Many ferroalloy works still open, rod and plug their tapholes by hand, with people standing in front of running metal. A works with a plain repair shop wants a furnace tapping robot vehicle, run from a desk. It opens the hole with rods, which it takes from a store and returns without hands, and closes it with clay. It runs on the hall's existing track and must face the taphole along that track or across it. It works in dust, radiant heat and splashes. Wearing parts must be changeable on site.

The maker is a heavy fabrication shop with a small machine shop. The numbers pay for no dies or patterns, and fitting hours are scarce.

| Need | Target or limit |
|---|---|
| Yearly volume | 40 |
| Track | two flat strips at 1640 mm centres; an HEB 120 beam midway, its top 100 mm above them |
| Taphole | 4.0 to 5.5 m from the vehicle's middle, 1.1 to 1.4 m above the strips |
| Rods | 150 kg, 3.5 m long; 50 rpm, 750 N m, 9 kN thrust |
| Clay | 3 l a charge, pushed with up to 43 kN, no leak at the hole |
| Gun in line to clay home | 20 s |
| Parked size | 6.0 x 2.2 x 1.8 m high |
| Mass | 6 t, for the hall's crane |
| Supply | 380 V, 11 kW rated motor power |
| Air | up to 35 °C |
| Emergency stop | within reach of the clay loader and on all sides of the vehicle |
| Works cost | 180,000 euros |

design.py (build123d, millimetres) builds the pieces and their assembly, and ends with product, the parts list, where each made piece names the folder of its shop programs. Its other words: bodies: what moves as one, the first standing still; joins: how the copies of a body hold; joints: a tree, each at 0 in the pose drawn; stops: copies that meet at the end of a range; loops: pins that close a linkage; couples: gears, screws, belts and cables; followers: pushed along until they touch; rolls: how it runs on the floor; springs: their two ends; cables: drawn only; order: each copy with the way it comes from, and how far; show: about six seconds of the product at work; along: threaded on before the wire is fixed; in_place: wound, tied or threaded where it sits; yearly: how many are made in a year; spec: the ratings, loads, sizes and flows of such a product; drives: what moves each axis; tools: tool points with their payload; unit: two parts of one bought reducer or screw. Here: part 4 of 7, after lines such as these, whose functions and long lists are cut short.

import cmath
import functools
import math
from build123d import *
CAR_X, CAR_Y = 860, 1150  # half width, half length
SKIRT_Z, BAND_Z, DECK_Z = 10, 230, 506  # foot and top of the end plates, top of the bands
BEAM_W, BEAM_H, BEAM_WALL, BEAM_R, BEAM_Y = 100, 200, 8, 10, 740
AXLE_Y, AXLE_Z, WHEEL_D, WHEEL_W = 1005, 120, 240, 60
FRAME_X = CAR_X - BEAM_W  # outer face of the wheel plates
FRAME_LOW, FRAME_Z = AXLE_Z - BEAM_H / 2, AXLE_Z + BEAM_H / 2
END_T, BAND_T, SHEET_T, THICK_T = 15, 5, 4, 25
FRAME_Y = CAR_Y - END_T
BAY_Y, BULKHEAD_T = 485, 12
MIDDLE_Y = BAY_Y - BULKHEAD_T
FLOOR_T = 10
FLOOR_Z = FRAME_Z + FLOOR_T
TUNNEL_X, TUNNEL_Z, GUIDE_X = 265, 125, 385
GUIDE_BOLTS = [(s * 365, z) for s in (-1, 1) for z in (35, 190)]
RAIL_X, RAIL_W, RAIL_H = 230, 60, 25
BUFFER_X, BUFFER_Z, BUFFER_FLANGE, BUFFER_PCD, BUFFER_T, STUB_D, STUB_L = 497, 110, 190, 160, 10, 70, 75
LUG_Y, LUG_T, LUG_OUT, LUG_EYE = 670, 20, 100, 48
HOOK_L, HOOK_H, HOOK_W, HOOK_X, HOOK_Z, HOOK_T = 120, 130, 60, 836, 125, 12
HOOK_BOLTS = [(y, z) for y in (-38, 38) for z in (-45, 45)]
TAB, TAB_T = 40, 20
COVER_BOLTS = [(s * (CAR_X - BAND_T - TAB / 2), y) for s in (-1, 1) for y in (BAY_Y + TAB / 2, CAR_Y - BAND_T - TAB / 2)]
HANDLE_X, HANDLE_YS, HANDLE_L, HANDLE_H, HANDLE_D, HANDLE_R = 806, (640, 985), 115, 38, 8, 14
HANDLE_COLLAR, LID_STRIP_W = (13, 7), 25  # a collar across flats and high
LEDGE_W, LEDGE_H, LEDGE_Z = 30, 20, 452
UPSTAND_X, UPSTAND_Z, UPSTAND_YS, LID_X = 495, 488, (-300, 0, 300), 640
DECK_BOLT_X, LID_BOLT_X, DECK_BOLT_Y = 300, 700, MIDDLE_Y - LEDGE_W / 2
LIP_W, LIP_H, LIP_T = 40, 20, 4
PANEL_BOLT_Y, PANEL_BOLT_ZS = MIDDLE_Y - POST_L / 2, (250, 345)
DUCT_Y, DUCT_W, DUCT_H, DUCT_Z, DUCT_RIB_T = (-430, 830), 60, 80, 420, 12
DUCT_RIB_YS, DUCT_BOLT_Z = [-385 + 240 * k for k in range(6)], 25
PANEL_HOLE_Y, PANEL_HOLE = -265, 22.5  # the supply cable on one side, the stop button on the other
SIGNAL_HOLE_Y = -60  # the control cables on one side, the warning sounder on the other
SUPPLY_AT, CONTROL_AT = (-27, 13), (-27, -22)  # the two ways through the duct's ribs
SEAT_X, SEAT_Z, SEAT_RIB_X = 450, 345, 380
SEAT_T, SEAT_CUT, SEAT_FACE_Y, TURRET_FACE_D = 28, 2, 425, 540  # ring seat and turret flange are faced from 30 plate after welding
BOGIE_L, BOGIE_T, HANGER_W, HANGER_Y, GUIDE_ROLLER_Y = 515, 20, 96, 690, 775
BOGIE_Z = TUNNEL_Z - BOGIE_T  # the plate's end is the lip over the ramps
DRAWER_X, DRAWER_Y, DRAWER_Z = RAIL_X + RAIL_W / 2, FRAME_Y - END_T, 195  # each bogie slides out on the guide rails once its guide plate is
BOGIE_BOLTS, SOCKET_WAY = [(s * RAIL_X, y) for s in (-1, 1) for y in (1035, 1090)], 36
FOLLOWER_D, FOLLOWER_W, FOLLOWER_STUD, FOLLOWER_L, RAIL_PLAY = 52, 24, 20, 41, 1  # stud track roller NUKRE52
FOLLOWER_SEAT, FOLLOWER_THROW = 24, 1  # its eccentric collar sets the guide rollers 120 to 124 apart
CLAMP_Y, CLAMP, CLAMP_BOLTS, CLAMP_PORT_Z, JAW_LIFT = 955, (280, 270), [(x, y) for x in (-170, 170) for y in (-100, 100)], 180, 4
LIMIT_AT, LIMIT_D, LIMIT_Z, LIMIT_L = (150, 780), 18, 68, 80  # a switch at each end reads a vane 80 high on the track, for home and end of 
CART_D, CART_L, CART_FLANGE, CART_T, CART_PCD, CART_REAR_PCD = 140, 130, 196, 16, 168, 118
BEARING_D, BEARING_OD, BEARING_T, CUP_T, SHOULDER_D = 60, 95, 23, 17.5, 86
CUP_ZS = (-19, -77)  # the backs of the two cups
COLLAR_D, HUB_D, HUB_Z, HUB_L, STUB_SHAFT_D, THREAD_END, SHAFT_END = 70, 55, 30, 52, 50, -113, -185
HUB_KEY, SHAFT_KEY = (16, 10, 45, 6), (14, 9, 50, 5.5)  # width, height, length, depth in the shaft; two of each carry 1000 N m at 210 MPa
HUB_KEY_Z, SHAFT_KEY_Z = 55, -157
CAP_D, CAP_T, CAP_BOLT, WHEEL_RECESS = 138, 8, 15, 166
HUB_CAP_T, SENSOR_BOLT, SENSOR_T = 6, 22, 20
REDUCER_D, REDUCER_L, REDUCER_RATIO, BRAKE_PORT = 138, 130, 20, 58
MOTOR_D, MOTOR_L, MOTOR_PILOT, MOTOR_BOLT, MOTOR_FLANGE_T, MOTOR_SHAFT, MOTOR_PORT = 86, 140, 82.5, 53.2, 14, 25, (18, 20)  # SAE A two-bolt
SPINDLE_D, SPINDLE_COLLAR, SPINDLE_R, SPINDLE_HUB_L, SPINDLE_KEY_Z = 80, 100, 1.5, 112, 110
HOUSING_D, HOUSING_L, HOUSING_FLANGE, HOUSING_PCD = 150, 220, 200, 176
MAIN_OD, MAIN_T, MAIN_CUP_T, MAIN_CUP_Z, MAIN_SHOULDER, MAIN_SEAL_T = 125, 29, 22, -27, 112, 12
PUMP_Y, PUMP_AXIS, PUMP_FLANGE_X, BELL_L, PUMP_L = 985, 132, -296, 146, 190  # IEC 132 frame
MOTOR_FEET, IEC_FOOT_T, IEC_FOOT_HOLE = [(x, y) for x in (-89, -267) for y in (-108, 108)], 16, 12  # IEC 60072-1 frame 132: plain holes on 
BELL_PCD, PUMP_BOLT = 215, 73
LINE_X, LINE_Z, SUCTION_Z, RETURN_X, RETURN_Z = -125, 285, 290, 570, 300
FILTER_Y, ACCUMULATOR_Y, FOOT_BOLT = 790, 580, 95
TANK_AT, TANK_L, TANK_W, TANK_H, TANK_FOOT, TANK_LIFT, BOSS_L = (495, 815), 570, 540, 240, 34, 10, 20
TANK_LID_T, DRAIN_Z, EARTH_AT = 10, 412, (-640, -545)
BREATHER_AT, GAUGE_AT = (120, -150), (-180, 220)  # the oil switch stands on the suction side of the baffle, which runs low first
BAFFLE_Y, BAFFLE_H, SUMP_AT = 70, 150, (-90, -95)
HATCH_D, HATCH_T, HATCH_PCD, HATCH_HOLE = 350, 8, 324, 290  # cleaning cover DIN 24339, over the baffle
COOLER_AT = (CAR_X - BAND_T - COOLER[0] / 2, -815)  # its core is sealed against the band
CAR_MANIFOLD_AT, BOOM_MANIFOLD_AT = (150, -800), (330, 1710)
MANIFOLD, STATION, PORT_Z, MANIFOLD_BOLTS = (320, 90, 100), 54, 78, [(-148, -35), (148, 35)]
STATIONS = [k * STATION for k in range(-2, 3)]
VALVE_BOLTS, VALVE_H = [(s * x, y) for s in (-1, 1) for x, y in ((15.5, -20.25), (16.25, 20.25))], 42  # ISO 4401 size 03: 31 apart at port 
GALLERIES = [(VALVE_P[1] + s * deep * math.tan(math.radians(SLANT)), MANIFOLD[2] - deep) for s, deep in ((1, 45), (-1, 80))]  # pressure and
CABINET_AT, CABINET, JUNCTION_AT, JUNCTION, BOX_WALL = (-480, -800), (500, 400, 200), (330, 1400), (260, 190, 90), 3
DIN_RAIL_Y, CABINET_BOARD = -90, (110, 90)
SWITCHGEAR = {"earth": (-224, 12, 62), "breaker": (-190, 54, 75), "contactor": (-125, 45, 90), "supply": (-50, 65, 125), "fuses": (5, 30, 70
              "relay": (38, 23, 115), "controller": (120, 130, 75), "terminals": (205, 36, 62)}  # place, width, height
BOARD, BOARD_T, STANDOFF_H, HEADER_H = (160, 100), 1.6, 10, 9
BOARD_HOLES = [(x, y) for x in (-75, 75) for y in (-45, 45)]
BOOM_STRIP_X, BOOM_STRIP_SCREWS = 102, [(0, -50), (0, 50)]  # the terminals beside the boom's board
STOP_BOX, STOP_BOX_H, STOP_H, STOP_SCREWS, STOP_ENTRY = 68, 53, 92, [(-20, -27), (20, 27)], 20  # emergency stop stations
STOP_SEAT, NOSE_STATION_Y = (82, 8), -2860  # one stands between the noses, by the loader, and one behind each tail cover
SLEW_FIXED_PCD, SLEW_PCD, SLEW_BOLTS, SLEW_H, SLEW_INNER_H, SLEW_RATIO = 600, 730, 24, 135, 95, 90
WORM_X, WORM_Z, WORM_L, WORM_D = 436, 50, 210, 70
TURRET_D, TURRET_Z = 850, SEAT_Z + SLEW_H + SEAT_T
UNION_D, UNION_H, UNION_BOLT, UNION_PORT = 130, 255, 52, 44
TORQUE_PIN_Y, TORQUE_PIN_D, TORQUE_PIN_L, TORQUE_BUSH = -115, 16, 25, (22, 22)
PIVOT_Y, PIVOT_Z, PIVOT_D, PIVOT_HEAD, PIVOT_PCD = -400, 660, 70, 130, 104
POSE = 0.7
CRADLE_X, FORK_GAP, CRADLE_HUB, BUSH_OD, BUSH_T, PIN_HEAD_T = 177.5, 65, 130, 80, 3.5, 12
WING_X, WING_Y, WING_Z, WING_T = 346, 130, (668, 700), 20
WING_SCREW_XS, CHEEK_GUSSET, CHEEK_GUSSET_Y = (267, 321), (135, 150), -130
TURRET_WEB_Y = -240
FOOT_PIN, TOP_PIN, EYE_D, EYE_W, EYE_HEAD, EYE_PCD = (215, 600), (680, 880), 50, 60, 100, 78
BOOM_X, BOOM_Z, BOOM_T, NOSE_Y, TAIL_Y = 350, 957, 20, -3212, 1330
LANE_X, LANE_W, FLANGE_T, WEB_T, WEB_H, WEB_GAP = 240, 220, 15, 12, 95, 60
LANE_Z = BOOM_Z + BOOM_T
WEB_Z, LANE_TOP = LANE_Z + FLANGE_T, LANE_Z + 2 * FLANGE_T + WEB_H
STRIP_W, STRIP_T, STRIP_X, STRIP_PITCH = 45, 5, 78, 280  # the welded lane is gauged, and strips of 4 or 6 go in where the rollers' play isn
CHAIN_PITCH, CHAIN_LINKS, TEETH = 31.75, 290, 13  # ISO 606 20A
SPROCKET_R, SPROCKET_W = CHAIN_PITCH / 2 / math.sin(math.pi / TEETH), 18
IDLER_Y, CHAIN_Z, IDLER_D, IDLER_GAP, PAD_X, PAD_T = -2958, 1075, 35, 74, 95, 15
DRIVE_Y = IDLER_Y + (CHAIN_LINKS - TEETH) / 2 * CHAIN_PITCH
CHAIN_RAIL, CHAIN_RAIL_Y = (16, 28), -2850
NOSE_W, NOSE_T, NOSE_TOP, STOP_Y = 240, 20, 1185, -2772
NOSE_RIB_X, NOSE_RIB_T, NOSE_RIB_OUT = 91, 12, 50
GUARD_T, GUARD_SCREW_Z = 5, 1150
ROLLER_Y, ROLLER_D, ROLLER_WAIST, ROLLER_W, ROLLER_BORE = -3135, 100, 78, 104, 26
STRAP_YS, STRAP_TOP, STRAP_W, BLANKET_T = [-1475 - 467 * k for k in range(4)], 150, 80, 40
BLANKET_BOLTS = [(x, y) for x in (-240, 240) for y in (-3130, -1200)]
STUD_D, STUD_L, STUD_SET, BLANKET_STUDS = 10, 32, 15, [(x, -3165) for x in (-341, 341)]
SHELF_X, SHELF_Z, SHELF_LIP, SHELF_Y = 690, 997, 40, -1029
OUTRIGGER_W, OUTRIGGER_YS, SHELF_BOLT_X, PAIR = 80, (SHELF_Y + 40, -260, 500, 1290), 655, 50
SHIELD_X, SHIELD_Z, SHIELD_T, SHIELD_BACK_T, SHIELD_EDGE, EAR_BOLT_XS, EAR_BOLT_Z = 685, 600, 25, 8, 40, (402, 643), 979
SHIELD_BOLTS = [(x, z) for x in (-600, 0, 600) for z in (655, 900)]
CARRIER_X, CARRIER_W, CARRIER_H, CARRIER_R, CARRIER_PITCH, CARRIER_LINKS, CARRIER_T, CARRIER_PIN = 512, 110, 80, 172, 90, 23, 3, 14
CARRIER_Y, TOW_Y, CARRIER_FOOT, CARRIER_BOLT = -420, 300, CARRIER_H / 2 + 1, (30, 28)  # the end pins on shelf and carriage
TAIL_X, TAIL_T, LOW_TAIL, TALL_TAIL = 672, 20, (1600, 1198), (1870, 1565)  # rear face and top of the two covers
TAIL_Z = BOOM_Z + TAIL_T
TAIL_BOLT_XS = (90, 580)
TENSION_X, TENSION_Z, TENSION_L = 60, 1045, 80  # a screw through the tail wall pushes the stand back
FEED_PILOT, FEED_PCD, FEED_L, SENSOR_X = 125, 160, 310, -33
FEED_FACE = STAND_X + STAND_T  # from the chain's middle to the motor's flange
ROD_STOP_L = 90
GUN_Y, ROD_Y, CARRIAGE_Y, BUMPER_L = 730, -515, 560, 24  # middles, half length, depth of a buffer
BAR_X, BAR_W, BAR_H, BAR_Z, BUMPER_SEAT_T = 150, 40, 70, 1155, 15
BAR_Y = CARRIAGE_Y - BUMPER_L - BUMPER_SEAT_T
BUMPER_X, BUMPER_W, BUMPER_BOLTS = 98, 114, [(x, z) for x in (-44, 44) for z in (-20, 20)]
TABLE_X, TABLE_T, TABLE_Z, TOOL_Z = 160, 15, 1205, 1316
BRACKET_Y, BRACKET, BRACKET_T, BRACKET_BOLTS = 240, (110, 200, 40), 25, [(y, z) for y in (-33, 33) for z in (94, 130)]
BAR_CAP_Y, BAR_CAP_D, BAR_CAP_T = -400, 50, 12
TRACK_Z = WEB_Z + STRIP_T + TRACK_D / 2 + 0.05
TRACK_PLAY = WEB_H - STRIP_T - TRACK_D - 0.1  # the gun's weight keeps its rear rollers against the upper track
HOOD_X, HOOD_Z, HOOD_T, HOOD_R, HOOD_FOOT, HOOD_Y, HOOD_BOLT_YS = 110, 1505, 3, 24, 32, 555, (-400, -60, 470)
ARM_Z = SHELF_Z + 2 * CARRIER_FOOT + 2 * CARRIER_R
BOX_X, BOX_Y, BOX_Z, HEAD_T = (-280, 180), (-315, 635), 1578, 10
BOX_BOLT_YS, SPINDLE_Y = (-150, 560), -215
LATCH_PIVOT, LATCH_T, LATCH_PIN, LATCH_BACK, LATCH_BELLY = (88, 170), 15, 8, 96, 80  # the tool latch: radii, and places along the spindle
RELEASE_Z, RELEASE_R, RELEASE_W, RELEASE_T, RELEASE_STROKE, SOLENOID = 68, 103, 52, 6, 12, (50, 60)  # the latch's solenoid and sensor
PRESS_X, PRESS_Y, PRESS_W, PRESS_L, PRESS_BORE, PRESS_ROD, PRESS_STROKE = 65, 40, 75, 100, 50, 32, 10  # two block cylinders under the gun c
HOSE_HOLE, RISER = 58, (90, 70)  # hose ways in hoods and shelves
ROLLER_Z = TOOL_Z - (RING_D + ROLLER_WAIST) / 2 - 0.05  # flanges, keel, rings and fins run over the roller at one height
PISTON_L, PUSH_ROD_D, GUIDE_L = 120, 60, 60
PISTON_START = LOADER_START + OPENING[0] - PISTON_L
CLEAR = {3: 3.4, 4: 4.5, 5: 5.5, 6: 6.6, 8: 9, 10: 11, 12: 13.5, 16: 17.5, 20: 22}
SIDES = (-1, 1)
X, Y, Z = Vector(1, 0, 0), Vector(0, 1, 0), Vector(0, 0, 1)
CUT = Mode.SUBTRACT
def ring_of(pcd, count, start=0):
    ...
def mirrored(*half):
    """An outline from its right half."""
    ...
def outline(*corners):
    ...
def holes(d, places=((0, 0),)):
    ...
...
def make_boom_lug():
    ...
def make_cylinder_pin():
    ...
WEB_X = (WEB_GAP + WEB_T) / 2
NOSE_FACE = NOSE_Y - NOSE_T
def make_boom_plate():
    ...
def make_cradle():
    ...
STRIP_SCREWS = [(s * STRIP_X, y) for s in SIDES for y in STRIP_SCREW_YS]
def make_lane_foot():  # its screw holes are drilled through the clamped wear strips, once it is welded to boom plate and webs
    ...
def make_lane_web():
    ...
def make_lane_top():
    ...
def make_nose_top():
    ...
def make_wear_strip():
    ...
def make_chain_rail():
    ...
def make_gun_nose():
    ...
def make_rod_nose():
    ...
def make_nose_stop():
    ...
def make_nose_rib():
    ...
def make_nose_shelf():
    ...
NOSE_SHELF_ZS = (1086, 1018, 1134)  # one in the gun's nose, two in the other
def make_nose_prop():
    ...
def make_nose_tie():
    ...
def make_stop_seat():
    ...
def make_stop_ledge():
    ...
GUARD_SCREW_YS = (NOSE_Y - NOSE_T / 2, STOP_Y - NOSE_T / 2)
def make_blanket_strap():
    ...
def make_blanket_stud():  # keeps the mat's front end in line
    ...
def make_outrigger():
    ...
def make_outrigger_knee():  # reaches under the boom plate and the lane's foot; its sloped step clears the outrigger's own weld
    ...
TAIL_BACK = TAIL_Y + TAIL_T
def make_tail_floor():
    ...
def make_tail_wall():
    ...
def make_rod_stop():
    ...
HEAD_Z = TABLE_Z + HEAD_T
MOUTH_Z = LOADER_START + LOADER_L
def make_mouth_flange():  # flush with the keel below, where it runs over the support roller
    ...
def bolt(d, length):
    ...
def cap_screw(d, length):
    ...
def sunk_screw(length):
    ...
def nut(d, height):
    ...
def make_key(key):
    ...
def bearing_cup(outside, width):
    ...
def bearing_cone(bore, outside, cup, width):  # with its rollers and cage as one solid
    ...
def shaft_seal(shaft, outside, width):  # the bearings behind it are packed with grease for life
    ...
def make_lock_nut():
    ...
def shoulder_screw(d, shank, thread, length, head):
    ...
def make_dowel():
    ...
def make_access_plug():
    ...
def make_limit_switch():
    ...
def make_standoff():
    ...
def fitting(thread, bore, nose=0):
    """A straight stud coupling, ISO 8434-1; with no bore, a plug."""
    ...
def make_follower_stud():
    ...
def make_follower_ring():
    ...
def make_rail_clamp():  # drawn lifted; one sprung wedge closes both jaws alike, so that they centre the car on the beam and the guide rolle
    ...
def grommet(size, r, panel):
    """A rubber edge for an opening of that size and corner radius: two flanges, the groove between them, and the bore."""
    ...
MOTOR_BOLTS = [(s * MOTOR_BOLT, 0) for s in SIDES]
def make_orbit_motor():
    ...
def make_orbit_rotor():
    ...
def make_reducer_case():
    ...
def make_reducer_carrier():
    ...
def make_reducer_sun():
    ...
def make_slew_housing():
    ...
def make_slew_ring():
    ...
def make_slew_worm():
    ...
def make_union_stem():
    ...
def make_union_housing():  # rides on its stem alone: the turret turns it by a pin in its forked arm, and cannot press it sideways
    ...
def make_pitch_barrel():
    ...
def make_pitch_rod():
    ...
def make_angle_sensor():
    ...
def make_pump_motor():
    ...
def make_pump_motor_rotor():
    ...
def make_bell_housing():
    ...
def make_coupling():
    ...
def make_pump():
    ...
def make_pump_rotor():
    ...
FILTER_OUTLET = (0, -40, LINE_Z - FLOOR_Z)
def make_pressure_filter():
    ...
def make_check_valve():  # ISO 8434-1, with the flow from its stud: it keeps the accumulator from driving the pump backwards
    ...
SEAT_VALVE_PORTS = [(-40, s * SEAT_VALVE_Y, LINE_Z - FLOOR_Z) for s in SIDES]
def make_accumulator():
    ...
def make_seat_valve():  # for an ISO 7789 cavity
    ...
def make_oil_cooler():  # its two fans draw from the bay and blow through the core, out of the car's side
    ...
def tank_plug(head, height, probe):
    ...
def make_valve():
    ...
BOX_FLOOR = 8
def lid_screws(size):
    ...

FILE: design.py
def enclosure(size, *entries):
    x, y, z = size[0] / 2, size[1] / 2, size[2]
    with BuildPart() as box:
        block(-x, x, -y, y, 0, z)
        block(BOX_WALL - x, x - BOX_WALL, BOX_WALL - y, y - BOX_WALL, BOX_FLOOR, z, CUT)
        with Locations(*((u, v, z - 10) for u, v in lid_screws(size))):
            Box(14, 14, 20)
        drilled(5, 14, -Z, *((u, v, z) for u, v in lid_screws(size)))
        drilled(CLEAR[8], BOX_FLOOR, Z, *box_bolts(size))
        for entry in entries:  # cable entry frames, without their sealing inserts
            block(*entry, CUT)
    return box.part


DIN_SCREWS = [(s * 215, DIN_RAIL_Y) for s in SIDES]
JUNCTION_THREADS = [*BOARD_HOLES, *moved(BOOM_STRIP_SCREWS, (BOOM_STRIP_X, 0))]


def make_cabinet():
    x, y = CABINET[0] / 2, CABINET[1] / 2
    with BuildPart() as box:
        add(enclosure(CABINET, (x - 5, x, 20, 140, 140, 170), (-200, 70, y - 5, y, 60, 150), (195, 235, y - 5, y, 80, 120)))
        drilled(3, BOX_FLOOR, Z, *moved(BOARD_HOLES, CABINET_BOARD))
        drilled(5, BOX_FLOOR, Z, *DIN_SCREWS)
    return box.part


def make_junction_box():
    with BuildPart() as box:
        add(enclosure(JUNCTION, (-110, 110, -JUNCTION[1] / 2, 5 - JUNCTION[1] / 2, 30, 80)))
        drilled(3, BOX_FLOOR, Z, *JUNCTION_THREADS)
    return box.part


def make_boom_terminals():
    with BuildPart() as strip:
        block(-12, 12, -56, 56, 0, 4)
        block(-12, 12, -44, 44, 4, STANDOFF_H + BOARD_T + HEADER_H)
        drilled(CLEAR[3], 4, Z, *BOOM_STRIP_SCREWS)
    return strip.part


def enclosure_lid(size):
    with BuildPart() as lid:
        with BuildSketch():
            Rectangle(*size[:2])
            holes(CLEAR[5], lid_screws(size))
        extrude(amount=BOX_WALL)
    return lid.part


def make_din_rail():  # top-hat rail, EN 60715
    with BuildPart() as rail:
        with BuildSketch(Plane.YZ):
            outline(*mirrored((13.5, 0), (13.5, 6.5), (17.5, 6.5), (17.5, 7.5), (12.5, 7.5), (12.5, 1)))
        extrude(amount=230, both=True)
        drilled(CLEAR[5], 1, Z, *((x, 0) for x, _ in DIN_SCREWS))
    return rail.part


def rail_device(name):
    _, width, height = SWITCHGEAR[name]
    with BuildPart() as device:
        with BuildSketch(Plane.YZ):
            outline(*mirrored((0, 7.5), (17.5, 7.5), (17.5, 6.5), (16.8, 6.5), (18.5, 3), (45, 3), (45, height - 20), (24, height - 20), (24, height)))
        extrude(amount=width / 2, both=True)
    return device.part


def make_stop_button():
    with BuildPart() as button:
        revolve(turning((0, 39), (30, 38), (40, 30), (40, 22), (20, 20), (20, 11), (29.5, 11), (29.5, 0), (22, 0), (22, -16), (0, -16)), Axis.Z)
        block(-7, 7, -7, 7, -47, -16)  # contact blocks
    return button.part


def make_stop_nut():
    return tube(29, 22, 6)


def make_stop_box():
    with BuildPart() as box:
        with BuildSketch():
            RectangleRounded(STOP_BOX, STOP_BOX, 6)
        extrude(amount=STOP_BOX_H)
        drilled(CLEAR[4], STOP_BOX_H, Z, *STOP_SCREWS)
        drilled(9, STOP_BOX_H, Z, *((x, y, 4) for x, y in STOP_SCREWS))
    return box.part


def make_stop_head():
    top = STOP_H - STOP_BOX_H
    with BuildPart() as head:
        revolve(turning((0, top), (30, top - 1), (40, top - 9), (40, 22), (20, 20), (20, 11), (29.5, 11), (29.5, 0), (0, 0)), Axis.Z)
    return head.part


def make_sounder():
    with BuildPart() as sounder:
        revolve(turning((0, 14), (26, 14), (29.5, 10), (29.5, 0), (22, 0), (22, -16), (18, -16), (18, -47), (0, -47)), Axis.Z)
    return sounder.part


def make_control_inlet():
    with BuildPart() as inlet:
        revolve(turning((0, -DUCT_RIB_T - 8), (20, -DUCT_RIB_T - 8), (20, 0), (25, 0), (25, 5), (17, 5), (17, 22), (14, 22), (14, 8), (0, 8)), Axis.Z)
    return inlet.part


def make_supply_inlet():
    with BuildPart() as inlet:
        revolve(turning((20, -DUCT_RIB_T - 8), (32, -DUCT_RIB_T - 8), (32, 0), (40, 0), (40, 50), (34, 50), (34, 10), (0, 10), (0, -5), (20, -5)), Axis.Z)
    return inlet.part


def make_inlet_nut():
    return tube(39, 32, 6)


# ---- places

TURNS = [Rot(0, 0, 180), Rot(0, 0, 0)]  # front and rear, or left and right
FLIP = Rot(180, 0, 0)
BOOM = Pos(0, PIVOT_Y, PIVOT_Z) * Rot(-POSE, 0, 0) * Pos(0, -PIVOT_Y, -PIVOT_Z)
RISE, AHEAD = Z.rotate(Axis.X, -POSE), -Y.rotate(Axis.X, -POSE)
LANES = [BOOM * Pos(s * LANE_X, 0, 0) for s in SIDES]
CARRIAGES = GUN, ROD = LANES[0] * Pos(0, GUN_Y, 0), LANES[1] * Pos(0, ROD_Y, 0)
BORE = GUN * aim((0, -BAR_Y, TOOL_Z), -Y, X)
MOUTH = BORE * Pos(0, 0, MOUTH_Z)
WHEELS = [aim((s * FRAME_X, t * AXLE_Y, AXLE_Z), X * s, Y * s) for t in SIDES for s in SIDES]
SPINDLE = ROD * aim((0, SPINDLE_Y, TOOL_Z), -Y, X)
CARTRIDGES = [*WHEELS, SPINDLE * Pos(0, 0, -SPINDLE_BACK)]  # the spindle's rear half is a driven wheel's
DRIVEN = [*WHEELS[:2], CARTRIDGES[-1]]
BEARINGS = [*(place * seat for place in WHEELS for seat in (Pos(0, 0, CUP_ZS[0]), Pos(0, 0, CUP_ZS[1]) * FLIP)), SPINDLE * Pos(0, 0, REAR_CUP_Z) * FLIP]
REDUCERS = [place * Pos(0, 0, -CART_L) for place in DRIVEN]
WORM = aim((WORM_X, -WORM_L, SEAT_Z + WORM_Z), Y, X)
WINGS = [Pos(0, WING_Y, 0) * turn for turn in TURNS]
MOTORS = [*(place * Pos(0, 0, -REDUCER_L) for place in REDUCERS), WORM]
HUB_CAPS = [place * Pos(0, 0, -CART_L) * FLIP for place in WHEELS[2:]]
STANDS = [lane * Pos(0, DRIVE_Y, 0) * turn for lane, turn in zip(LANES, TURNS)]
FEEDS = [stand * aim((FEED_FACE, 0, CHAIN_Z), -X, -Y) for stand in STANDS]
CHAINS = [lane * aim((0, IDLER_Y, CHAIN_Z), X, Y) for lane in LANES]
ANCHORS = [lane * Pos(0, IDLER_Y + ((y - IDLER_Y) // CHAIN_PITCH + 0.5) * CHAIN_PITCH, 0) for lane, y in zip(LANES, (GUN_Y, ROD_Y))]
IDLER_ENDS = [lane * aim((0, IDLER_Y, CHAIN_Z), X * s, Y * s) for lane in LANES for s in SIDES]
SENSORS = [*(cap * Pos(0, 0, HUB_CAP_T) for cap in HUB_CAPS), *(stand * aim((SENSOR_X - BAND_T, 0, CHAIN_Z), -X, Y) for stand in STANDS)]
BUFFERS = [aim((s * BUFFER_X, t * CAR_Y, BUFFER_Z), Y * t, X) for t in SIDES for s in SIDES]
PUMP_MOTOR = Pos(PUMP_FLANGE_X, PUMP_Y, FLOOR_Z)
BELL = PUMP_MOTOR * aim((0, 0, PUMP_AXIS), X, Y)
TANK = Pos(*TANK_AT, FLOOR_Z)
SUCTION = aim((TANK_AT[0] - TANK_L / 2, PUMP_Y, SUCTION_Z), -X)
RETURN = aim((RETURN_X, TANK_AT[1] - TANK_W / 2, RETURN_Z), -Y)
DRAIN_PORTS = [aim((TANK_AT[0] - TANK_L / 2, y, z), -X) for y, z in DRAINS]
SUMP, HATCH = TANK * aim((*SUMP_AT, TANK_LIFT), -Z), TANK * Pos(0, BAFFLE_Y, TANK_H + TANK_LID_T)
CLAMPS = [Pos(0, t * CLAMP_Y, BOGIE_Z) for t in SIDES]
FILTER, ACCUMULATOR = (Pos(LINE_X, y, FLOOR_Z) for y in (FILTER_Y, ACCUMULATOR_Y))
SHUT_OFF, DUMP = (ACCUMULATOR * aim(port, -X) for port in SEAT_VALVE_PORTS)
PRESSES = [GUN * Pos(s * PRESS_X, PRESS_Y, TABLE_Z - TABLE_T) for s in SIDES]
LATCH = SPINDLE * aim((LATCH_PIVOT[0], 0, LATCH_PIVOT[1]), Y)
RELEASE, LATCH_SENSOR = (SPINDLE * aim(way * (RELEASE_R + RELEASE_T) + Z * RELEASE_Z, way) for way in (X, Y))
TENSIONERS = [lane * aim((s * TENSION_X, TAIL_Y, TENSION_Z), -Y) for s, lane in zip(SIDES, LANES)]
STOP_PLACES = [(0, NOSE_STATION_Y, LANE_TOP - FLANGE_T + STOP_SEAT[1]),
               *((s * (TAIL_X - STOP_SEAT[0] / 2), size[0] + STOP_SEAT[0] / 2, TAIL_Z) for s, size in zip(SIDES, (LOW_TAIL, TALL_TAIL)))]
STOPS = [BOOM * Pos(*at) for at in STOP_PLACES]

FOLLOWERS = [*(aim((s * HANGER_X, t * HANGER_Y - FOLLOWER_THROW, HOLD_DOWN_Z), X * s, Y) for t in SIDES for s in SIDES),
             *(aim((s * GUIDE_ROLLER_X, t * GUIDE_ROLLER_Y - FOLLOWER_THROW, BOGIE_Z), Z, Y) for t in SIDES for s in SIDES)]
MANIFOLDS = [Pos(*CAR_MANIFOLD_AT, FLOOR_Z), BOOM * Pos(*BOOM_MANIFOLD_AT, TAIL_Z)]
VALVES = [place * Pos(x, 0, MANIFOLD[2]) for place in MANIFOLDS for x in STATIONS]
PORTS = [place * aim((x, s * MANIFOLD[1] / 2, PORT_Z), Y * s) for place in MANIFOLDS for x in STATIONS for s in SIDES]
SPARE_PORTS = (2, 4)  # the valves of the two rail clamps use one port each
ROLL_PORTS = (16, 17)  # for DN12 hose
LINE_PORTS = [place * aim((s * MANIFOLD[0] / 2, y, z), X * s) for place in MANIFOLDS for s in SIDES for y, z in GALLERIES]
CABINET_FLOOR = Pos(*CABINET_AT, FLOOR_Z + BOX_FLOOR)
JUNCTION_FLOOR = BOOM * aim((JUNCTION_AT[0], TAIL_BACK + BOX_FLOOR, JUNCTION_AT[1]), Y, -X)
BOXES = [(CABINET_FLOOR, CABINET), (JUNCTION_FLOOR, JUNCTION)]
BOARDS = [CABINET_FLOOR * Pos(*CABINET_BOARD), JUNCTION_FLOOR]
DUCT = Pos(-CAR_X, 0, DUCT_Z)
INLET, CONTROL_INLET = (DUCT * aim((x, DUCT_RIB_YS[-1] + DUCT_RIB_T / 2, z), Y) for x, z in (SUPPLY_AT, CONTROL_AT))
STOP_BUTTON, SOUNDER = (aim((CAR_X, -y, DUCT_Z - 10), X) for y in (PANEL_HOLE_Y, SIGNAL_HOLE_Y))
FOOT_EYE, TOP_EYE = Vector(0, *FOOT_PIN), (BOOM * Pos(0, *TOP_PIN)).position
STROKE = (TOP_EYE - FOOT_EYE).normalized()
PITCH_BARREL = aim(FOOT_EYE, STROKE, -X)
PIVOT_PINS = [aim((s * CHEEK_OUT, PIVOT_Y, PIVOT_Z), X * s, Y * s) for s in SIDES]
EYE_PINS = [frame * aim((-LUG_X - THICK_T / 2, *at), -X, Y) for frame, at in ((Pos(), FOOT_PIN), (BOOM, TOP_PIN))]
ROLLER = LANES[0] * Pos(0, ROLLER_Y, ROLLER_Z)
BRACKET_SEATS = [frame * aim((s * BAR_X, t * BRACKET_Y, TRACK_Z), X * s, Y * s) for frame in CARRIAGES for s in SIDES for t in SIDES]
BRACKETS = [seat * Pos(0, TRACK_PLAY * (k in (1, 3)), 0) for k, seat in enumerate(BRACKET_SEATS)]  # as levelled: the gun's rear pair is jacked up
BAR_CAPS = [frame * aim((s * BAR_X, BAR_CAP_Y, BAR_Z), X * s) for frame in CARRIAGES for s in SIDES]
GUARD_SCREWS = [[lane * aim((s * (NOSE_W / 2 + GUARD_T), y, GUARD_SCREW_Z), X * s) for s in SIDES for y in GUARD_SCREW_YS] for lane in LANES]
PISTON = BORE * Pos(0, 0, PISTON_START + PISTON_L) * FLIP
BUMPERS = [frame * aim((s * BUMPER_X, t * (CARRIAGE_Y - BUMPER_L), BAR_Z), Y * t, X) for frame in CARRIAGES for t in SIDES for s in SIDES]
CARRIERS = [BOOM * Pos(s * CARRIER_X, CARRIER_Y, SHELF_Z + CARRIER_FOOT) for s in SIDES]
TOWS = [frame * Pos(s * (CARRIER_X - LANE_X), TOW_Y, ARM_Z - CARRIER_FOOT) * Rot(0, 180, 0) for s, frame in zip(SIDES, CARRIAGES)]
TAIL_TOPS = [BOOM * Pos(s * x, TAIL_BACK + TAB / 2, size[1] - HOOD_T) for s, size in zip(SIDES, (LOW_TAIL, TALL_TAIL)) for x in TAIL_BOLT_XS]
TAIL_ENDS = [BOOM * aim((s * x, size[0] - HOOD_T, TAIL_Z + TAB / 2), Y, X) for s, size in zip(SIDES, (LOW_TAIL, TALL_TAIL)) for x in TAIL_BOLT_XS]
BOX_TABS = [ROD * aim((x - s * HOOD_T, y, HEAD_Z + TAB / 2), X * s, Y) for s, x in zip(SIDES, BOX_X) for y in BOX_BOLT_YS]
WASHERS = [*(BOOM * aim((x, SHELF_Y - SHIELD_BACK_T - SHIELD_T, z), -Y) for x, z in SHIELD_BOLTS), *(BOOM * aim((x, y, BOOM_Z - BLANKET_T), -Z) for x, y in BLANKET_BOLTS)]


def root(rising, low, high):
    for _ in range(32):
        middle = (low + high) / 2
        low, high = (middle, high) if rising(middle) < 0 else (low, middle)
    return low


def carrier_pins(lower):
    """The pins of a drag chain, as y + zj from its fixed end, when its lower run is so long."""
    def along(s):
        bend = min(max(s - lower, 0), math.pi * CARRIER_R)
        return min(s, lower) + CARRIER_R * 1j * (1 - cmath.exp(1j * bend / CARRIER_R)) - max(s - lower - bend, 0)

    s, pins = 0, [0j]
    for _ in range(CARRIER_LINKS):
        s = root(lambda u: abs(along(u) - pins[-1]) - CARRIER_PITCH, s, s + 2 * CARRIER_PITCH)
        pins.append(along(s))
    return pins


@functools.cache
def carrier_lie(carriage_y):
    """The first pin and the heading of each link when the carriage stands there."""
    pins = carrier_pins(root(lambda lower: carrier_pins(lower)[-1].real - (carriage_y + TOW_Y - CARRIER_Y), 0, CARRIER_LINKS * CARRIER_PITCH - math.pi * CARRIER_R))
    return [(a, abs(math.degrees(cmath.phase(b - a)))) for a, b in zip(pins, pins[1:])]


def carrier_bends(carriage_y):
    headings = [heading for _, heading in carrier_lie(carriage_y)]
    return [b - a for a, b in zip([0, *headings], headings)]


LINKS = [[carrier * Pos(0, pin.real, pin.imag) * Rot(heading, 0, 0) for pin, heading in carrier_lie(y)] for carrier, y in zip(CARRIERS, (GUN_Y, ROD_Y))]


def corners(x, y, z):
    """Four places, front left to rear right, for a piece whose +y points to the car's end."""
    return [Pos(s * x, 0, z) * turn * Pos(0, y, 0) for turn in TURNS for s in SIDES]


def flanks(x, y, z):
    """The same for a piece whose +x points to the car's side."""
    return [Pos(0, t * y, z) * turn * Pos(x, 0, 0) for t in SIDES for turn in TURNS]


def on(frames, places=CENTRE, z=0, way=Z):
    """A pattern of places on each frame, at height z, pointing along way."""
    frames = frames if isinstance(frames, list) else [frames]
    return [frame * (Pos(*at) if len(at) == 3 else Pos(*at, z)) * (Pos() if way == Z else aim((0, 0, 0), way)) for frame in frames for at in places]


def key_places(frames, key, shaft, z):
    return [frame * turn * Pos(shaft / 2 - key[3], 0, z) for frame in frames for turn in TURNS]


def round_bore(z, *angles):
    return [BORE * Pos(0, 0, z) * Rot(0, 0, angle) for angle in angles]


def placed(piece, places):
    return [place * piece for place in places]


if __name__ == "__main__":
    cover_tab = make_cover_tab()
    hood_grommet = grommet((HOSE_HOLE, HOSE_HOLE), HOSE_HOLE / 2, HOOD_T)
    panel_grommet = grommet((PANEL_HOLE, PANEL_HOLE), PANEL_HOLE / 2, BAND_T + SHEET_T)
    mouth_flange = make_mouth_flange()
    port_fitting = fitting(18, 8)
    assembly = Compound(children=[
        Pos(0, 0, SEAT_Z) * make_ring_seat(),  # Ring seat-1
        *placed(make_seat_rib(), [Pos(s * SEAT_RIB_X, 0, 0) for s in SIDES]),  # Seat rib
        *placed(make_bulkhead(), [turn * Pos(0, BAY_Y - BULKHEAD_T / 2, 0) for turn in TURNS]),  # Bulkhead
        *placed(make_ledge(), [turn * Pos(0, DECK_BOLT_Y, LEDGE_Z) for turn in TURNS]),  # Ledge
        *placed(make_side_beam(), [turn * Pos(CAR_X - BEAM_W / 2, 0, AXLE_Z) for turn in TURNS]),  # Side beam
        *placed(make_beam_cap(), corners(CAR_X - BEAM_W / 2, BEAM_Y - BEAM_WALL / 2, AXLE_Z)),  # Beam cap
        *placed(make_wheel_plate(), corners(FRAME_X - THICK_T / 2, AXLE_Y, AXLE_Z)),  # Wheel plate
        *placed(make_end_beam(), [turn * Pos(0, FRAME_Y - END_T / 2, 0) for turn in TURNS]),  # End beam
        *placed(make_bogie_plate(), on(TURNS, z=BOGIE_Z)),  # Bogie plate
        *placed(make_roller_hanger(), flanks(HANGER_X, HANGER_Y, HOLD_DOWN_Z)),  # Roller hanger
        *placed(make_hanger_shim(), flanks(HANGER_X, HANGER_Y, BOGIE_Z)),  # Hanger shim
        *placed(cap_screw(10, 40), on(flanks(HANGER_X, HANGER_Y, BOGIE_Z), HANGER_BOLTS, BOGIE_T)),  # Hanger screw
        *placed(bolt(16, 40), on(TURNS, BOGIE_BOLTS, TUNNEL_Z)),  # Bogie bolt
        *placed(make_guide_rail(), [Pos(s * RAIL_X, 0, BOGIE_Z - RAIL_H / 2) for s in SIDES]),  # Guide rail
        *placed(make_tunnel_wall(), corners(DRAWER_X + BULKHEAD_T / 2, 0, 0)),  # Tunnel wall
        *placed(make_guide_ramp(), corners(RAIL_X, FRAME_Y - END_T, BOGIE_Z)),  # Guide ramp
        *placed(make_end_plate(), flanks(BUFFER_X, CAR_Y - END_T / 2, 0)),  # End plate
        Pos(0, 0, FRAME_Z) * make_front_floor(),  # Front floor-1
        Pos(0, 0, FRAME_Z) * make_rear_floor(),  # Rear floor-1
        *placed(make_hook_seat(), flanks(HOOK_X, BEAM_Y + HOOK_L / 2, HOOK_Z)),  # Hook seat
        *placed(make_lifting_lug(), flanks(CAR_X, LUG_Y, AXLE_Z)),  # Lifting lug
        *placed(make_panel_post(), flanks(CAR_X - BAND_T, PANEL_BOLT_Y, 0)),  # Panel post
        *placed(make_side_band(), [corners(CAR_X - BAND_T / 2, 0, 0)[k] for k in (0, 2, 3)]),  # Side band
        corners(CAR_X - BAND_T / 2, 0, 0)[1] * make_vent_band(),  # Vent band-1
        *placed(make_end_band(), [turn * Pos(0, CAR_Y - BAND_T / 2, 0) for turn in TURNS]),  # End band
        *placed(cover_tab, on(TURNS, COVER_BOLTS, DECK_Z)),  # Cover tab
        *placed(make_follower_stud(), FOLLOWERS),  # Follower stud
        *placed(make_follower_ring(), FOLLOWERS),  # Follower ring
        *placed(nut(FOLLOWER_STUD, 18), on(FOLLOWERS, z=BOGIE_T)),  # Follower nut
        *placed(make_rail_clamp(), CLAMPS),  # Rail clamp
        *placed(bolt(16, 40), on(CLAMPS, CLAMP_BOLTS, 2 * BOGIE_T)),  # Clamp bolt
        *placed(make_limit_switch(), on(TURNS, [LIMIT_AT], LIMIT_Z)),  # Travel sensor
        *placed(nut(LIMIT_D, 4), on(TURNS, [LIMIT_AT], BOGIE_Z - 4)),  # Travel sensor nut
        *placed(make_guide_plate(), [turn * Pos(0, CAR_Y - END_T / 2, 0) for turn in TURNS]),  # Guide plate
        *placed(cap_screw(10, 30), on(TURNS, [(x, CAR_Y, z) for x, z in GUIDE_BOLTS], way=Y)),  # Guide plate bolt
        *placed(make_buffer_flange(), BUFFERS),  # Buffer flange
        *placed(make_buffer_stub(), on(BUFFERS, z=BUFFER_T)),  # Buffer stub
        *placed(cap_screw(10, 20), on(BUFFERS, ring_of(BUFFER_PCD, 6, 30), BUFFER_T)),  # Buffer bolt
        *placed(make_hook_plate(), flanks(HOOK_X, BEAM_Y + HOOK_L / 2, HOOK_Z)),  # Hook plate
        *placed(cap_screw(10, 30), on(flanks(HOOK_X, BEAM_Y + HOOK_L / 2, HOOK_Z), [(HOOK_T, y, z) for y, z in HOOK_BOLTS], way=X)),  # Hook screw
        *placed(make_cartridge(), WHEELS),  # Cartridge
        *placed(bearing_cup(BEARING_OD, CUP_T), BEARINGS),  # Bearing cup
        *placed(bearing_cone(BEARING_D, BEARING_OD, CUP_T, BEARING_T), BEARINGS),  # Bearing cone
        *placed(shaft_seal(COLLAR_D, BEARING_OD, 10), on(WHEELS, z=CART_T - 10)),  # Shaft seal
        *placed(make_axle(), WHEELS[:2]),  # Drive axle
        *placed(make_idle_axle(), WHEELS[2:]),  # Idle axle
        SPINDLE * make_spindle_housing(),  # Spindle housing-1
        SPINDLE * Pos(0, 0, MAIN_CUP_Z) * bearing_cup(MAIN_OD, MAIN_CUP_T),  # Spindle cup-1
        SPINDLE * Pos(0, 0, MAIN_CUP_Z) * bearing_cone(SPINDLE_D, MAIN_OD, MAIN_CUP_T, MAIN_T),  # Spindle cone-1
        SPINDLE * Pos(0, 0, CART_T - MAIN_SEAL_T) * shaft_seal(SPINDLE_COLLAR, MAIN_OD, MAIN_SEAL_T),  # Spindle seal-1
        SPINDLE * make_spindle(),  # Spindle-1
        *placed(cap_screw(12, 40), on(SPINDLE, ring_of(HOUSING_PCD, 6), CART_T)),  # Spindle screw
        *placed(make_lock_nut(), on(CARTRIDGES, z=CONE_ZS[1] - 11)),  # Lock nut
        *placed(make_key(SHAFT_KEY), key_places(DRIVEN, SHAFT_KEY, STUB_SHAFT_D, SHAFT_KEY_Z)),  # Shaft key
        *placed(make_key(HUB_KEY), key_places(WHEELS, HUB_KEY, HUB_D, HUB_KEY_Z) + key_places([SPINDLE], HUB_KEY, SPINDLE_D, SPINDLE_KEY_Z)),  # Hub key
        *placed(make_reducer_case(), REDUCERS),  # Reducer case
        *placed(make_reducer_carrier(), REDUCERS),  # Reducer carrier
        *placed(make_reducer_sun(), REDUCERS),  # Reducer sun
        *placed(cap_screw(10, 140), on(REDUCERS, REAR_BOLTS, 12 - REDUCER_L, -Z)),  # Reducer screw
        *placed(make_orbit_motor(), MOTORS[:3]),  # Orbit motor
        *placed(make_orbit_rotor(), MOTORS[:3]),  # Orbit rotor
        WORM * make_orbit_motor(),  # Slew motor-1
        WORM * make_orbit_rotor(),  # Slew rotor-1
        *placed(cap_screw(12, 35), on(MOTORS, MOTOR_BOLTS, -MOTOR_FLANGE_T, -Z)),  # Motor screw
        *placed(make_hub_cap(), HUB_CAPS),  # Hub cap
        *placed(bolt(10, 25), on(HUB_CAPS, REAR_BOLTS, HUB_CAP_T)),  # Hub cap bolt
        *placed(bolt(12, 22), [*on(WHEELS[2:], z=THREAD_END, way=-Z), *on(FEEDS, z=FEED_FACE + SPROCKET_W / 2 + 6)]),  # Marker screw
        *placed(make_angle_sensor(), SENSORS),  # Angle sensor
        *placed(cap_screw(4, 10), on(SENSORS, SENSOR_BOLTS, 4)),  # Sensor screw
        *placed(bolt(12, 40), on(WHEELS, ring_of(CART_PCD, 6), CART_T)),  # Cartridge bolt
        *placed(make_wheel(), WHEELS),  # Wheel
        *placed(make_wheel_cap(), on(WHEELS, z=HUB_END)),  # Wheel cap
        *placed(bolt(10, 30), on(WHEELS, CAP_BOLTS, HUB_END + CAP_T) + on(SPINDLE, CAP_BOLTS, SPINDLE_END + CAP_T)),  # Cap bolt
        PUMP_MOTOR * make_pump_motor(),  # Pump motor-1
        BELL * make_pump_motor_rotor(),  # Pump motor rotor-1
        BELL * make_coupling(),  # Coupling-1
        BELL * make_bell_housing(),  # Bell housing-1
        *placed(bolt(12, 30), on(BELL, ring_of(BELL_PCD, 4, 45), 14)),  # Bell bolt
        BELL * Pos(0, 0, BELL_L) * make_pump(),  # Pump-1
        BELL * Pos(0, 0, BELL_L) * make_pump_rotor(),  # Pump rotor-1
        *placed(cap_screw(12, 35), on(BELL, [(s * PUMP_BOLT, 0) for s in SIDES], BELL_L + 14)),  # Pump screw
        *placed(bolt(10, 40), on(PUMP_MOTOR, MOTOR_FEET, -FLOOR_T, -Z)),  # Motor foot bolt
        *placed(tube(20, 10.5, 2), on(PUMP_MOTOR, MOTOR_FEET, IEC_FOOT_T)),  # Motor foot washer
        *placed(nut(10, 8.4), on(PUMP_MOTOR, MOTOR_FEET, IEC_FOOT_T + 2)),  # Motor foot nut
        *placed(fitting(22, 14), [*LINE_PORTS[:6], *on([RETURN, *DRAIN_PORTS], z=BOSS_L)]),  # Line fitting
        TANK * make_tank_shell(),  # Tank shell-1
        TANK * TURNS[0] * Pos(0, TANK_W / 2 - SHEET_T, 0) * make_tank_front(),  # Tank front-1
        TANK * Pos(0, TANK_W / 2 - SHEET_T, 0) * make_tank_end(),  # Tank end-1
        TANK * Pos(0, BAFFLE_Y, TANK_LIFT + SHEET_T) * make_tank_baffle(),  # Tank baffle-1
        TANK * Pos(0, 0, TANK_H) * make_tank_lid(),  # Tank lid-1
        HATCH * round_plate(HATCH_D, HATCH_T, (CLEAR[10], HATCH_BOLTS)),  # Cleaning cover-1
        *placed(bolt(10, 20), on(HATCH, HATCH_BOLTS, HATCH_T)),  # Cleaning cover bolt
        SUCTION * make_suction_boss(),  # Suction boss-1
        *placed(make_return_boss(), [RETURN, *DRAIN_PORTS, SUMP]),  # Return boss
        SUMP * Pos(0, 0, BOSS_L) * fitting(22, 0),  # Drain plug-1
        SUCTION * Pos(0, 0, BOSS_L) * fitting(33, 25),  # Suction fitting-1
        *placed(bolt(8, 16), on(TANK, TANK_BOLTS, SHEET_T)),  # Tank bolt
        TANK * Pos(*BREATHER_AT, TANK_H + TANK_LID_T) * tank_plug(46, 22, 120),  # Breather-1
        TANK * Pos(*GAUGE_AT, TANK_H + TANK_LID_T) * tank_plug(32, 16, 140),  # Oil switch-1
        FILTER * make_pressure_filter(),  # Pressure filter-1
        FILTER * aim(FILTER_OUTLET, -Y) * make_check_valve(),  # Check valve-1
        ACCUMULATOR * make_accumulator(),  # Accumulator-1
        SHUT_OFF * make_seat_valve(),  # Shut-off valve-1
        DUMP * make_seat_valve(),  # Dump valve-1
        *placed(bolt(8, 20), on([Pos(LINE_X, y, FLOOR_Z) for y in (FILTER_Y, ACCUMULATOR_Y)], FOOT_BOLTS, 10)),  # Block bolt
        Pos(*COOLER_AT, FLOOR_Z) * make_oil_cooler(),  # Oil cooler-1
        *placed(bolt(8, 20), on(Pos(*COOLER_AT, FLOOR_Z), COOLER_BOLTS, 10)),  # Cooler bolt
        *placed(make_manifold(), MANIFOLDS),  # Manifold
        *placed(make_valve(), VALVES),  # Valve
        *placed(cap_screw(5, 50), on(VALVES, VALVE_BOLTS, VALVE_H)),  # Valve screw
        *placed(port_fitting, [port for k, port in enumerate(PORTS) if k not in SPARE_PORTS + ROLL_PORTS]),  # Port fitting
        *placed(fitting(18, 11, 22), [PORTS[k] for k in ROLL_PORTS]),  # Roll fitting
        *placed(fitting(18, 0), [PORTS[k] for k in SPARE_PORTS]),  # Port plug
        *placed(fitting(22, 0), LINE_PORTS[6:]),  # Line plug
        *placed(cap_screw(8, 110), on(MANIFOLDS, MANIFOLD_BOLTS, MANIFOLD[2])),  # Manifold screw

        CABINET_FLOOR * Pos(0, 0, -BOX_FLOOR) * make_cabinet(),  # Cabinet-1
        JUNCTION_FLOOR * Pos(0, 0, -BOX_FLOOR) * make_junction_box(),  # Junction box-1
        *placed(cap_screw(8, 16), [place for floor, size in BOXES for place in on(floor, box_bolts(size))]),  # Enclosure screw
        CABINET_FLOOR * Pos(0, DIN_RAIL_Y, 0) * make_din_rail(),  # Din rail-1
        *placed(cap_screw(5, 8), on(CABINET_FLOOR, DIN_SCREWS, 1)),  # Din rail screw
        CABINET_FLOOR * Pos(SWITCHGEAR["earth"][0], DIN_RAIL_Y, 0) * rail_device("earth"),  # Earth terminal-1
        CABINET_FLOOR * Pos(SWITCHGEAR["terminals"][0], DIN_RAIL_Y, 0) * rail_device("terminals"),  # Terminal strip-1
        CABINET_FLOOR * Pos(SWITCHGEAR["breaker"][0], DIN_RAIL_Y, 0) * rail_device("breaker"),  # Breaker-1
        CABINET_FLOOR * Pos(SWITCHGEAR["contactor"][0], DIN_RAIL_Y, 0) * rail_device("contactor"),  # Contactor-1
        CABINET_FLOOR * Pos(SWITCHGEAR["supply"][0], DIN_RAIL_Y, 0) * rail_device("supply"),  # Power supply-1
        CABINET_FLOOR * Pos(SWITCHGEAR["fuses"][0], DIN_RAIL_Y, 0) * rail_device("fuses"),  # Fuse block-1
        CABINET_FLOOR * Pos(SWITCHGEAR["relay"][0], DIN_RAIL_Y, 0) * rail_device("relay"),  # Safety relay-1
        CABINET_FLOOR * Pos(SWITCHGEAR["controller"][0], DIN_RAIL_Y, 0) * rail_device("controller"),  # Controller-1
        Pos(*EARTH_AT, FLOOR_Z) * tube(16, 8.4, 2),  # Earth lug-1
        Pos(*EARTH_AT, FLOOR_Z + 2) * bolt(8, 12),  # Earth bolt-1
        *placed(make_standoff(), on(BOARDS, BOARD_HOLES)),  # Standoff
        *placed(make_driver_board(), on(BOARDS, z=STANDOFF_H)),  # Driver board
        *placed(cap_screw(3, 6), on(BOARDS, BOARD_HOLES, STANDOFF_H + BOARD_T)),  # Board screw
        JUNCTION_FLOOR * Pos(BOOM_STRIP_X, 0, 0) * make_boom_terminals(),  # Boom terminals-1
        *placed(cap_screw(3, 10), on(JUNCTION_FLOOR * Pos(BOOM_STRIP_X, 0, 0), BOOM_STRIP_SCREWS, 4)),  # Boom terminal screw
        CABINET_FLOOR * Pos(0, 0, CABINET[2] - BOX_FLOOR) * enclosure_lid(CABINET),  # Cabinet lid-1
        JUNCTION_FLOOR * Pos(0, 0, JUNCTION[2] - BOX_FLOOR) * enclosure_lid(JUNCTION),  # Junction lid-1
        *placed(cap_screw(5, 12), [place for floor, size in BOXES for place in on(floor, lid_screws(size), size[2] - BOX_FLOOR + BOX_WALL)]),  # Lid screw
        Pos(0, 0, SEAT_Z) * make_slew_housing(),  # Slew housing-1
        Pos(0, 0, SEAT_Z) * make_slew_ring(),  # Slew ring-1
        WORM * make_slew_worm(),  # Slew worm-1
        *placed(bolt(16, 120), on(Pos(), ring_of(SLEW_FIXED_PCD, SLEW_BOLTS), SEAT_Z + SLEW_INNER_H)),  # Slew seat bolt
        *placed(make_dowel(), on(Pos(), SEAT_DOWELS, SEAT_Z - 4) + on(Pos(), TURRET_DOWELS, SEAT_Z + SLEW_H + 4)),  # Slew dowel
        Pos() * make_centre_deck(),  # Centre deck-1
        *placed(bolt(8, 20), [Pos(s * DECK_BOLT_X, t * DECK_BOLT_Y, MID_DECK_Z) for s in SIDES for t in SIDES]),  # Centre deck bolt
        *placed(make_side_deck(), TURNS),  # Side deck
        *placed(make_side_lid(), on(TURNS, z=MID_DECK_Z)),  # Side lid
        *placed(make_lid_strip(), on(TURNS, [(LID_X + LID_STRIP_W / 2 + 6, 0)], MID_DECK_Z + 1.5 * SHEET_T)),  # Lid strip
        *placed(bolt(8, 25), on(TURNS, [(LID_BOLT_X, t * DECK_BOLT_Y) for t in SIDES], MID_DECK_Z + SHEET_T)),  # Side lid bolt
        *placed(bolt(8, 20), on(TURNS, [(UPSTAND_X + SHEET_T, y, UPSTAND_BOLT_Z) for y in UPSTAND_YS], way=X)),  # Upstand bolt
        *placed(nut(8, 6.8), on(TURNS, [(UPSTAND_X - SHEET_T, y, UPSTAND_BOLT_Z) for y in UPSTAND_YS], way=-X)),  # Upstand nut
        *placed(make_side_panel(), [turn * Pos(CAR_X - BAND_T, 0, 0) for turn in TURNS]),  # Side panel
        DUCT * make_duct(),  # Duct-1
        *placed(make_duct_rib(), [DUCT * Pos(0, y, 0) for y in DUCT_RIB_YS[1:]]),  # Duct rib
        DUCT * Pos(0, DUCT_RIB_YS[0], 0) * make_duct_end(),  # Duct end-1
        *placed(panel_grommet, [aim((BAND_T - CAR_X, y, DUCT_Z - 10), -X) for y in (PANEL_HOLE_Y, SIGNAL_HOLE_Y)]),  # Supply grommet
        INLET * make_supply_inlet(),  # Supply inlet-1
        INLET * Pos(0, 0, -DUCT_RIB_T - 6) * make_inlet_nut(),  # Inlet nut-1
        CONTROL_INLET * make_control_inlet(),  # Control inlet-1
        CONTROL_INLET * Pos(0, 0, -DUCT_RIB_T - 5) * tube(25, 20, 5),  # Control nut-1
        STOP_BUTTON * make_stop_button(),  # Stop button-1
        STOP_BUTTON * Pos(0, 0, -BAND_T - 6) * make_stop_nut(),  # Stop nut-1
        SOUNDER * make_sounder(),  # Sounder-1
        SOUNDER * Pos(0, 0, -BAND_T - 6) * make_stop_nut(),  # Sounder nut-1
        *placed(bolt(10, 25), on(TURNS, [(CAR_X, s * PANEL_BOLT_Y, z) for s in SIDES for z in PANEL_BOLT_ZS], way=X)),  # Panel bolt
        DUCT * Pos(-DUCT_W, 0, 0) * make_duct_cover(),  # Duct cover-1
        *placed(bolt(6, 16), on(DUCT, [(-DUCT_W - SHEET_T, y, z) for y, z in DUCT_BOLTS], way=-X)),  # Duct screw
        *placed(make_deck_cover(), on(TURNS, z=DECK_Z)),  # Deck cover
        *placed(make_drip_lip(), [turn * Pos(0, MIDDLE_Y, DECK_Z + SHEET_T - LIP_H) * TURNS[0] for turn in TURNS]),  # Drip lip
        *placed(make_handle(), on(TURNS, [(s * HANDLE_X, y) for s in SIDES for y in HANDLE_YS], DECK_Z + SHEET_T)),  # Handle
        *placed(make_handle_collar(), on(TURNS, HANDLE_FEET, DECK_Z + SHEET_T)),  # Handle collar
        *placed(cap_screw(10, 20), on(TURNS, COVER_BOLTS, DECK_Z + SHEET_T)),  # Cover screw
        Pos(0, 0, TURRET_Z - SEAT_T) * make_turret_flange(),  # Turret flange-1
        *placed(make_cheek(), [Pos(x, PIVOT_Y, PIVOT_Z) for x in CHEEK_XS]),  # Cheek
        *placed(make_turret_wing(), WINGS),  # Turret wing
        *placed(bolt(8, 12), on(WINGS, WING_SCREWS, way=WING_UP)),  # Turret wing bolt
        *placed(make_cheek_gusset(), [Pos(0, CHEEK_GUSSET_Y, TURRET_Z) * turn * Pos(CHEEK_OUT, 0, 0) for turn in TURNS]),  # Cheek gusset
        Pos(0, TURRET_WEB_Y, 0) * make_turret_web(),  # Turret web-1
        *placed(make_turret_lug(), [Pos(s * LUG_X, *FOOT_PIN) for s in SIDES]),  # Turret lug
        *placed(bolt(16, 50), on(Pos(), ring_of(SLEW_PCD, SLEW_BOLTS), TURRET_Z)),  # Turret bolt
        Pos(*ACCESS_AT, TURRET_Z) * make_access_plug(),  # Access plug-1
        Pos(0, 0, SEAT_Z) * make_union_stem(),  # Union stem-1
        Pos(0, 0, SEAT_Z) * make_union_housing(),  # Union housing-1
        Pos(0, TORQUE_PIN_Y, TURRET_Z) * tube(TORQUE_BUSH[0], TORQUE_PIN_D, TORQUE_BUSH[1]),  # Union bush-1
        Pos(0, TORQUE_PIN_Y, TURRET_Z + TORQUE_PIN_L) * shoulder_screw(TORQUE_PIN_D, TORQUE_PIN_L, 12, 18, 11),  # Union screw-1
        *placed(bolt(10, 40), on(Pos(), ring_of(2 * UNION_BOLT, 4, 45), SEAT_Z - SEAT_T, -Z)),  # Union stem bolt
        PITCH_BARREL * make_pitch_barrel(),  # Pitch barrel-1
        aim(TOP_EYE, STROKE, -X) * make_pitch_rod(),  # Pitch rod-1
        *placed(make_cylinder_pin(), EYE_PINS),  # Cylinder pin
        *placed(bolt(10, 30), on(EYE_PINS, EYE_BOLTS, PIN_HEAD_T)),  # Cylinder pin bolt
        BOOM * Pos(0, 0, BOOM_Z) * make_boom_plate(),  # Boom plate-1
        *placed(make_lane_foot(), on(LANES, z=LANE_Z)),  # Lane foot
        *placed(make_lane_web(), on(LANES, [(s * WEB_X, 0) for s in SIDES])),  # Lane web
        *placed(make_wear_strip(), on(LANES, [(s * STRIP_X, 0) for s in SIDES], WEB_Z)),  # Wear strip
        *placed(sunk_screw(16), on(LANES, STRIP_SCREWS, WEB_Z + STRIP_T - 0.5)),  # Strip screw
        *placed(make_lane_top(), on(LANES, z=LANE_TOP)),  # Lane top
        *placed(make_nose_top(), on(LANES, z=LANE_TOP)),  # Nose top
        *placed(make_chain_rail(), on(LANES, [(0, (TAIL_Y + CHAIN_RAIL_Y) / 2)], LANE_TOP + CHAIN_RAIL[1] / 2)),  # Chain rail
        LANES[0] * Pos(0, NOSE_Y - NOSE_T / 2, 0) * make_gun_nose(),  # Gun nose-1
        LANES[1] * Pos(0, NOSE_Y - NOSE_T / 2, 0) * make_rod_nose(),  # Rod nose-1
        BOOM * Pos(0, NOSE_Y - NOSE_T / 2, LANE_Z + 35) * make_nose_tie(),  # Nose tie-1
        *placed(make_nose_rib(), on(LANES, [(s * NOSE_RIB_X, NOSE_FACE) for s in SIDES])),  # Nose rib
        *placed(make_nose_shelf(), [LANES[k > 0] * Pos(0, NOSE_FACE - NOSE_RIB_OUT / 2, z) for k, z in enumerate(NOSE_SHELF_ZS)]),  # Nose shelf
        LANES[0] * Pos(0, NOSE_FACE - NOSE_RIB_OUT / 4, (NOSE_SHELF_ZS[0] - NOSE_RIB_T / 2 + LANE_Z + 1) / 2) * make_nose_prop(),  # Nose prop-1
        *placed(make_nose_stop(), on(LANES, [(0, STOP_Y - NOSE_T / 2)])),  # Nose stop
        BOOM * Pos(0, 0, BOOM_Z) * make_tail_floor(),  # Tail floor-1
        BOOM * Pos(0, TAIL_Y, 0) * make_tail_wall(),  # Tail wall-1
        *placed(make_rod_stop(), on(LANES[1], [(s * BUMPER_X, TAIL_Y - ROD_STOP_L / 2) for s in SIDES], BAR_Z)),  # Rod stop
        STOPS[0] * make_stop_seat(),  # Stop seat-1
        *placed(make_stop_ledge(), STOPS[1:]),  # Stop ledge
        *placed(make_stop_box(), STOPS),  # Stop box
        *placed(make_stop_head(), on(STOPS, z=STOP_BOX_H)),  # Stop head
        *placed(cap_screw(4, 12), on(STOPS, STOP_SCREWS, 4)),  # Stop box screw
        *placed(cover_tab, TAIL_TOPS + TAIL_ENDS),  # Cover tab
        *placed(make_outrigger(), [BOOM * Pos(0, y, 0) * turn for y in OUTRIGGER_YS for turn in TURNS]),  # Outrigger
        *placed(make_outrigger_knee(), [BOOM * Pos(0, y, 0) * turn for y in OUTRIGGER_YS for turn in TURNS]),  # Outrigger knee
        *placed(make_blanket_strap(), on(BOOM, [(0, y) for y in STRAP_YS])),  # Blanket strap
        *placed(make_blanket_stud(), on(BOOM, BLANKET_STUDS, BOOM_Z)),  # Blanket stud
        *placed(make_boom_lug(), [BOOM * Pos(s * LUG_X, *TOP_PIN) * FLIP for s in SIDES]),  # Boom lug
        *placed(make_cradle(), on(BOOM, [(s * CRADLE_X, PIVOT_Y) for s in SIDES], PIVOT_Z)),  # Cradle
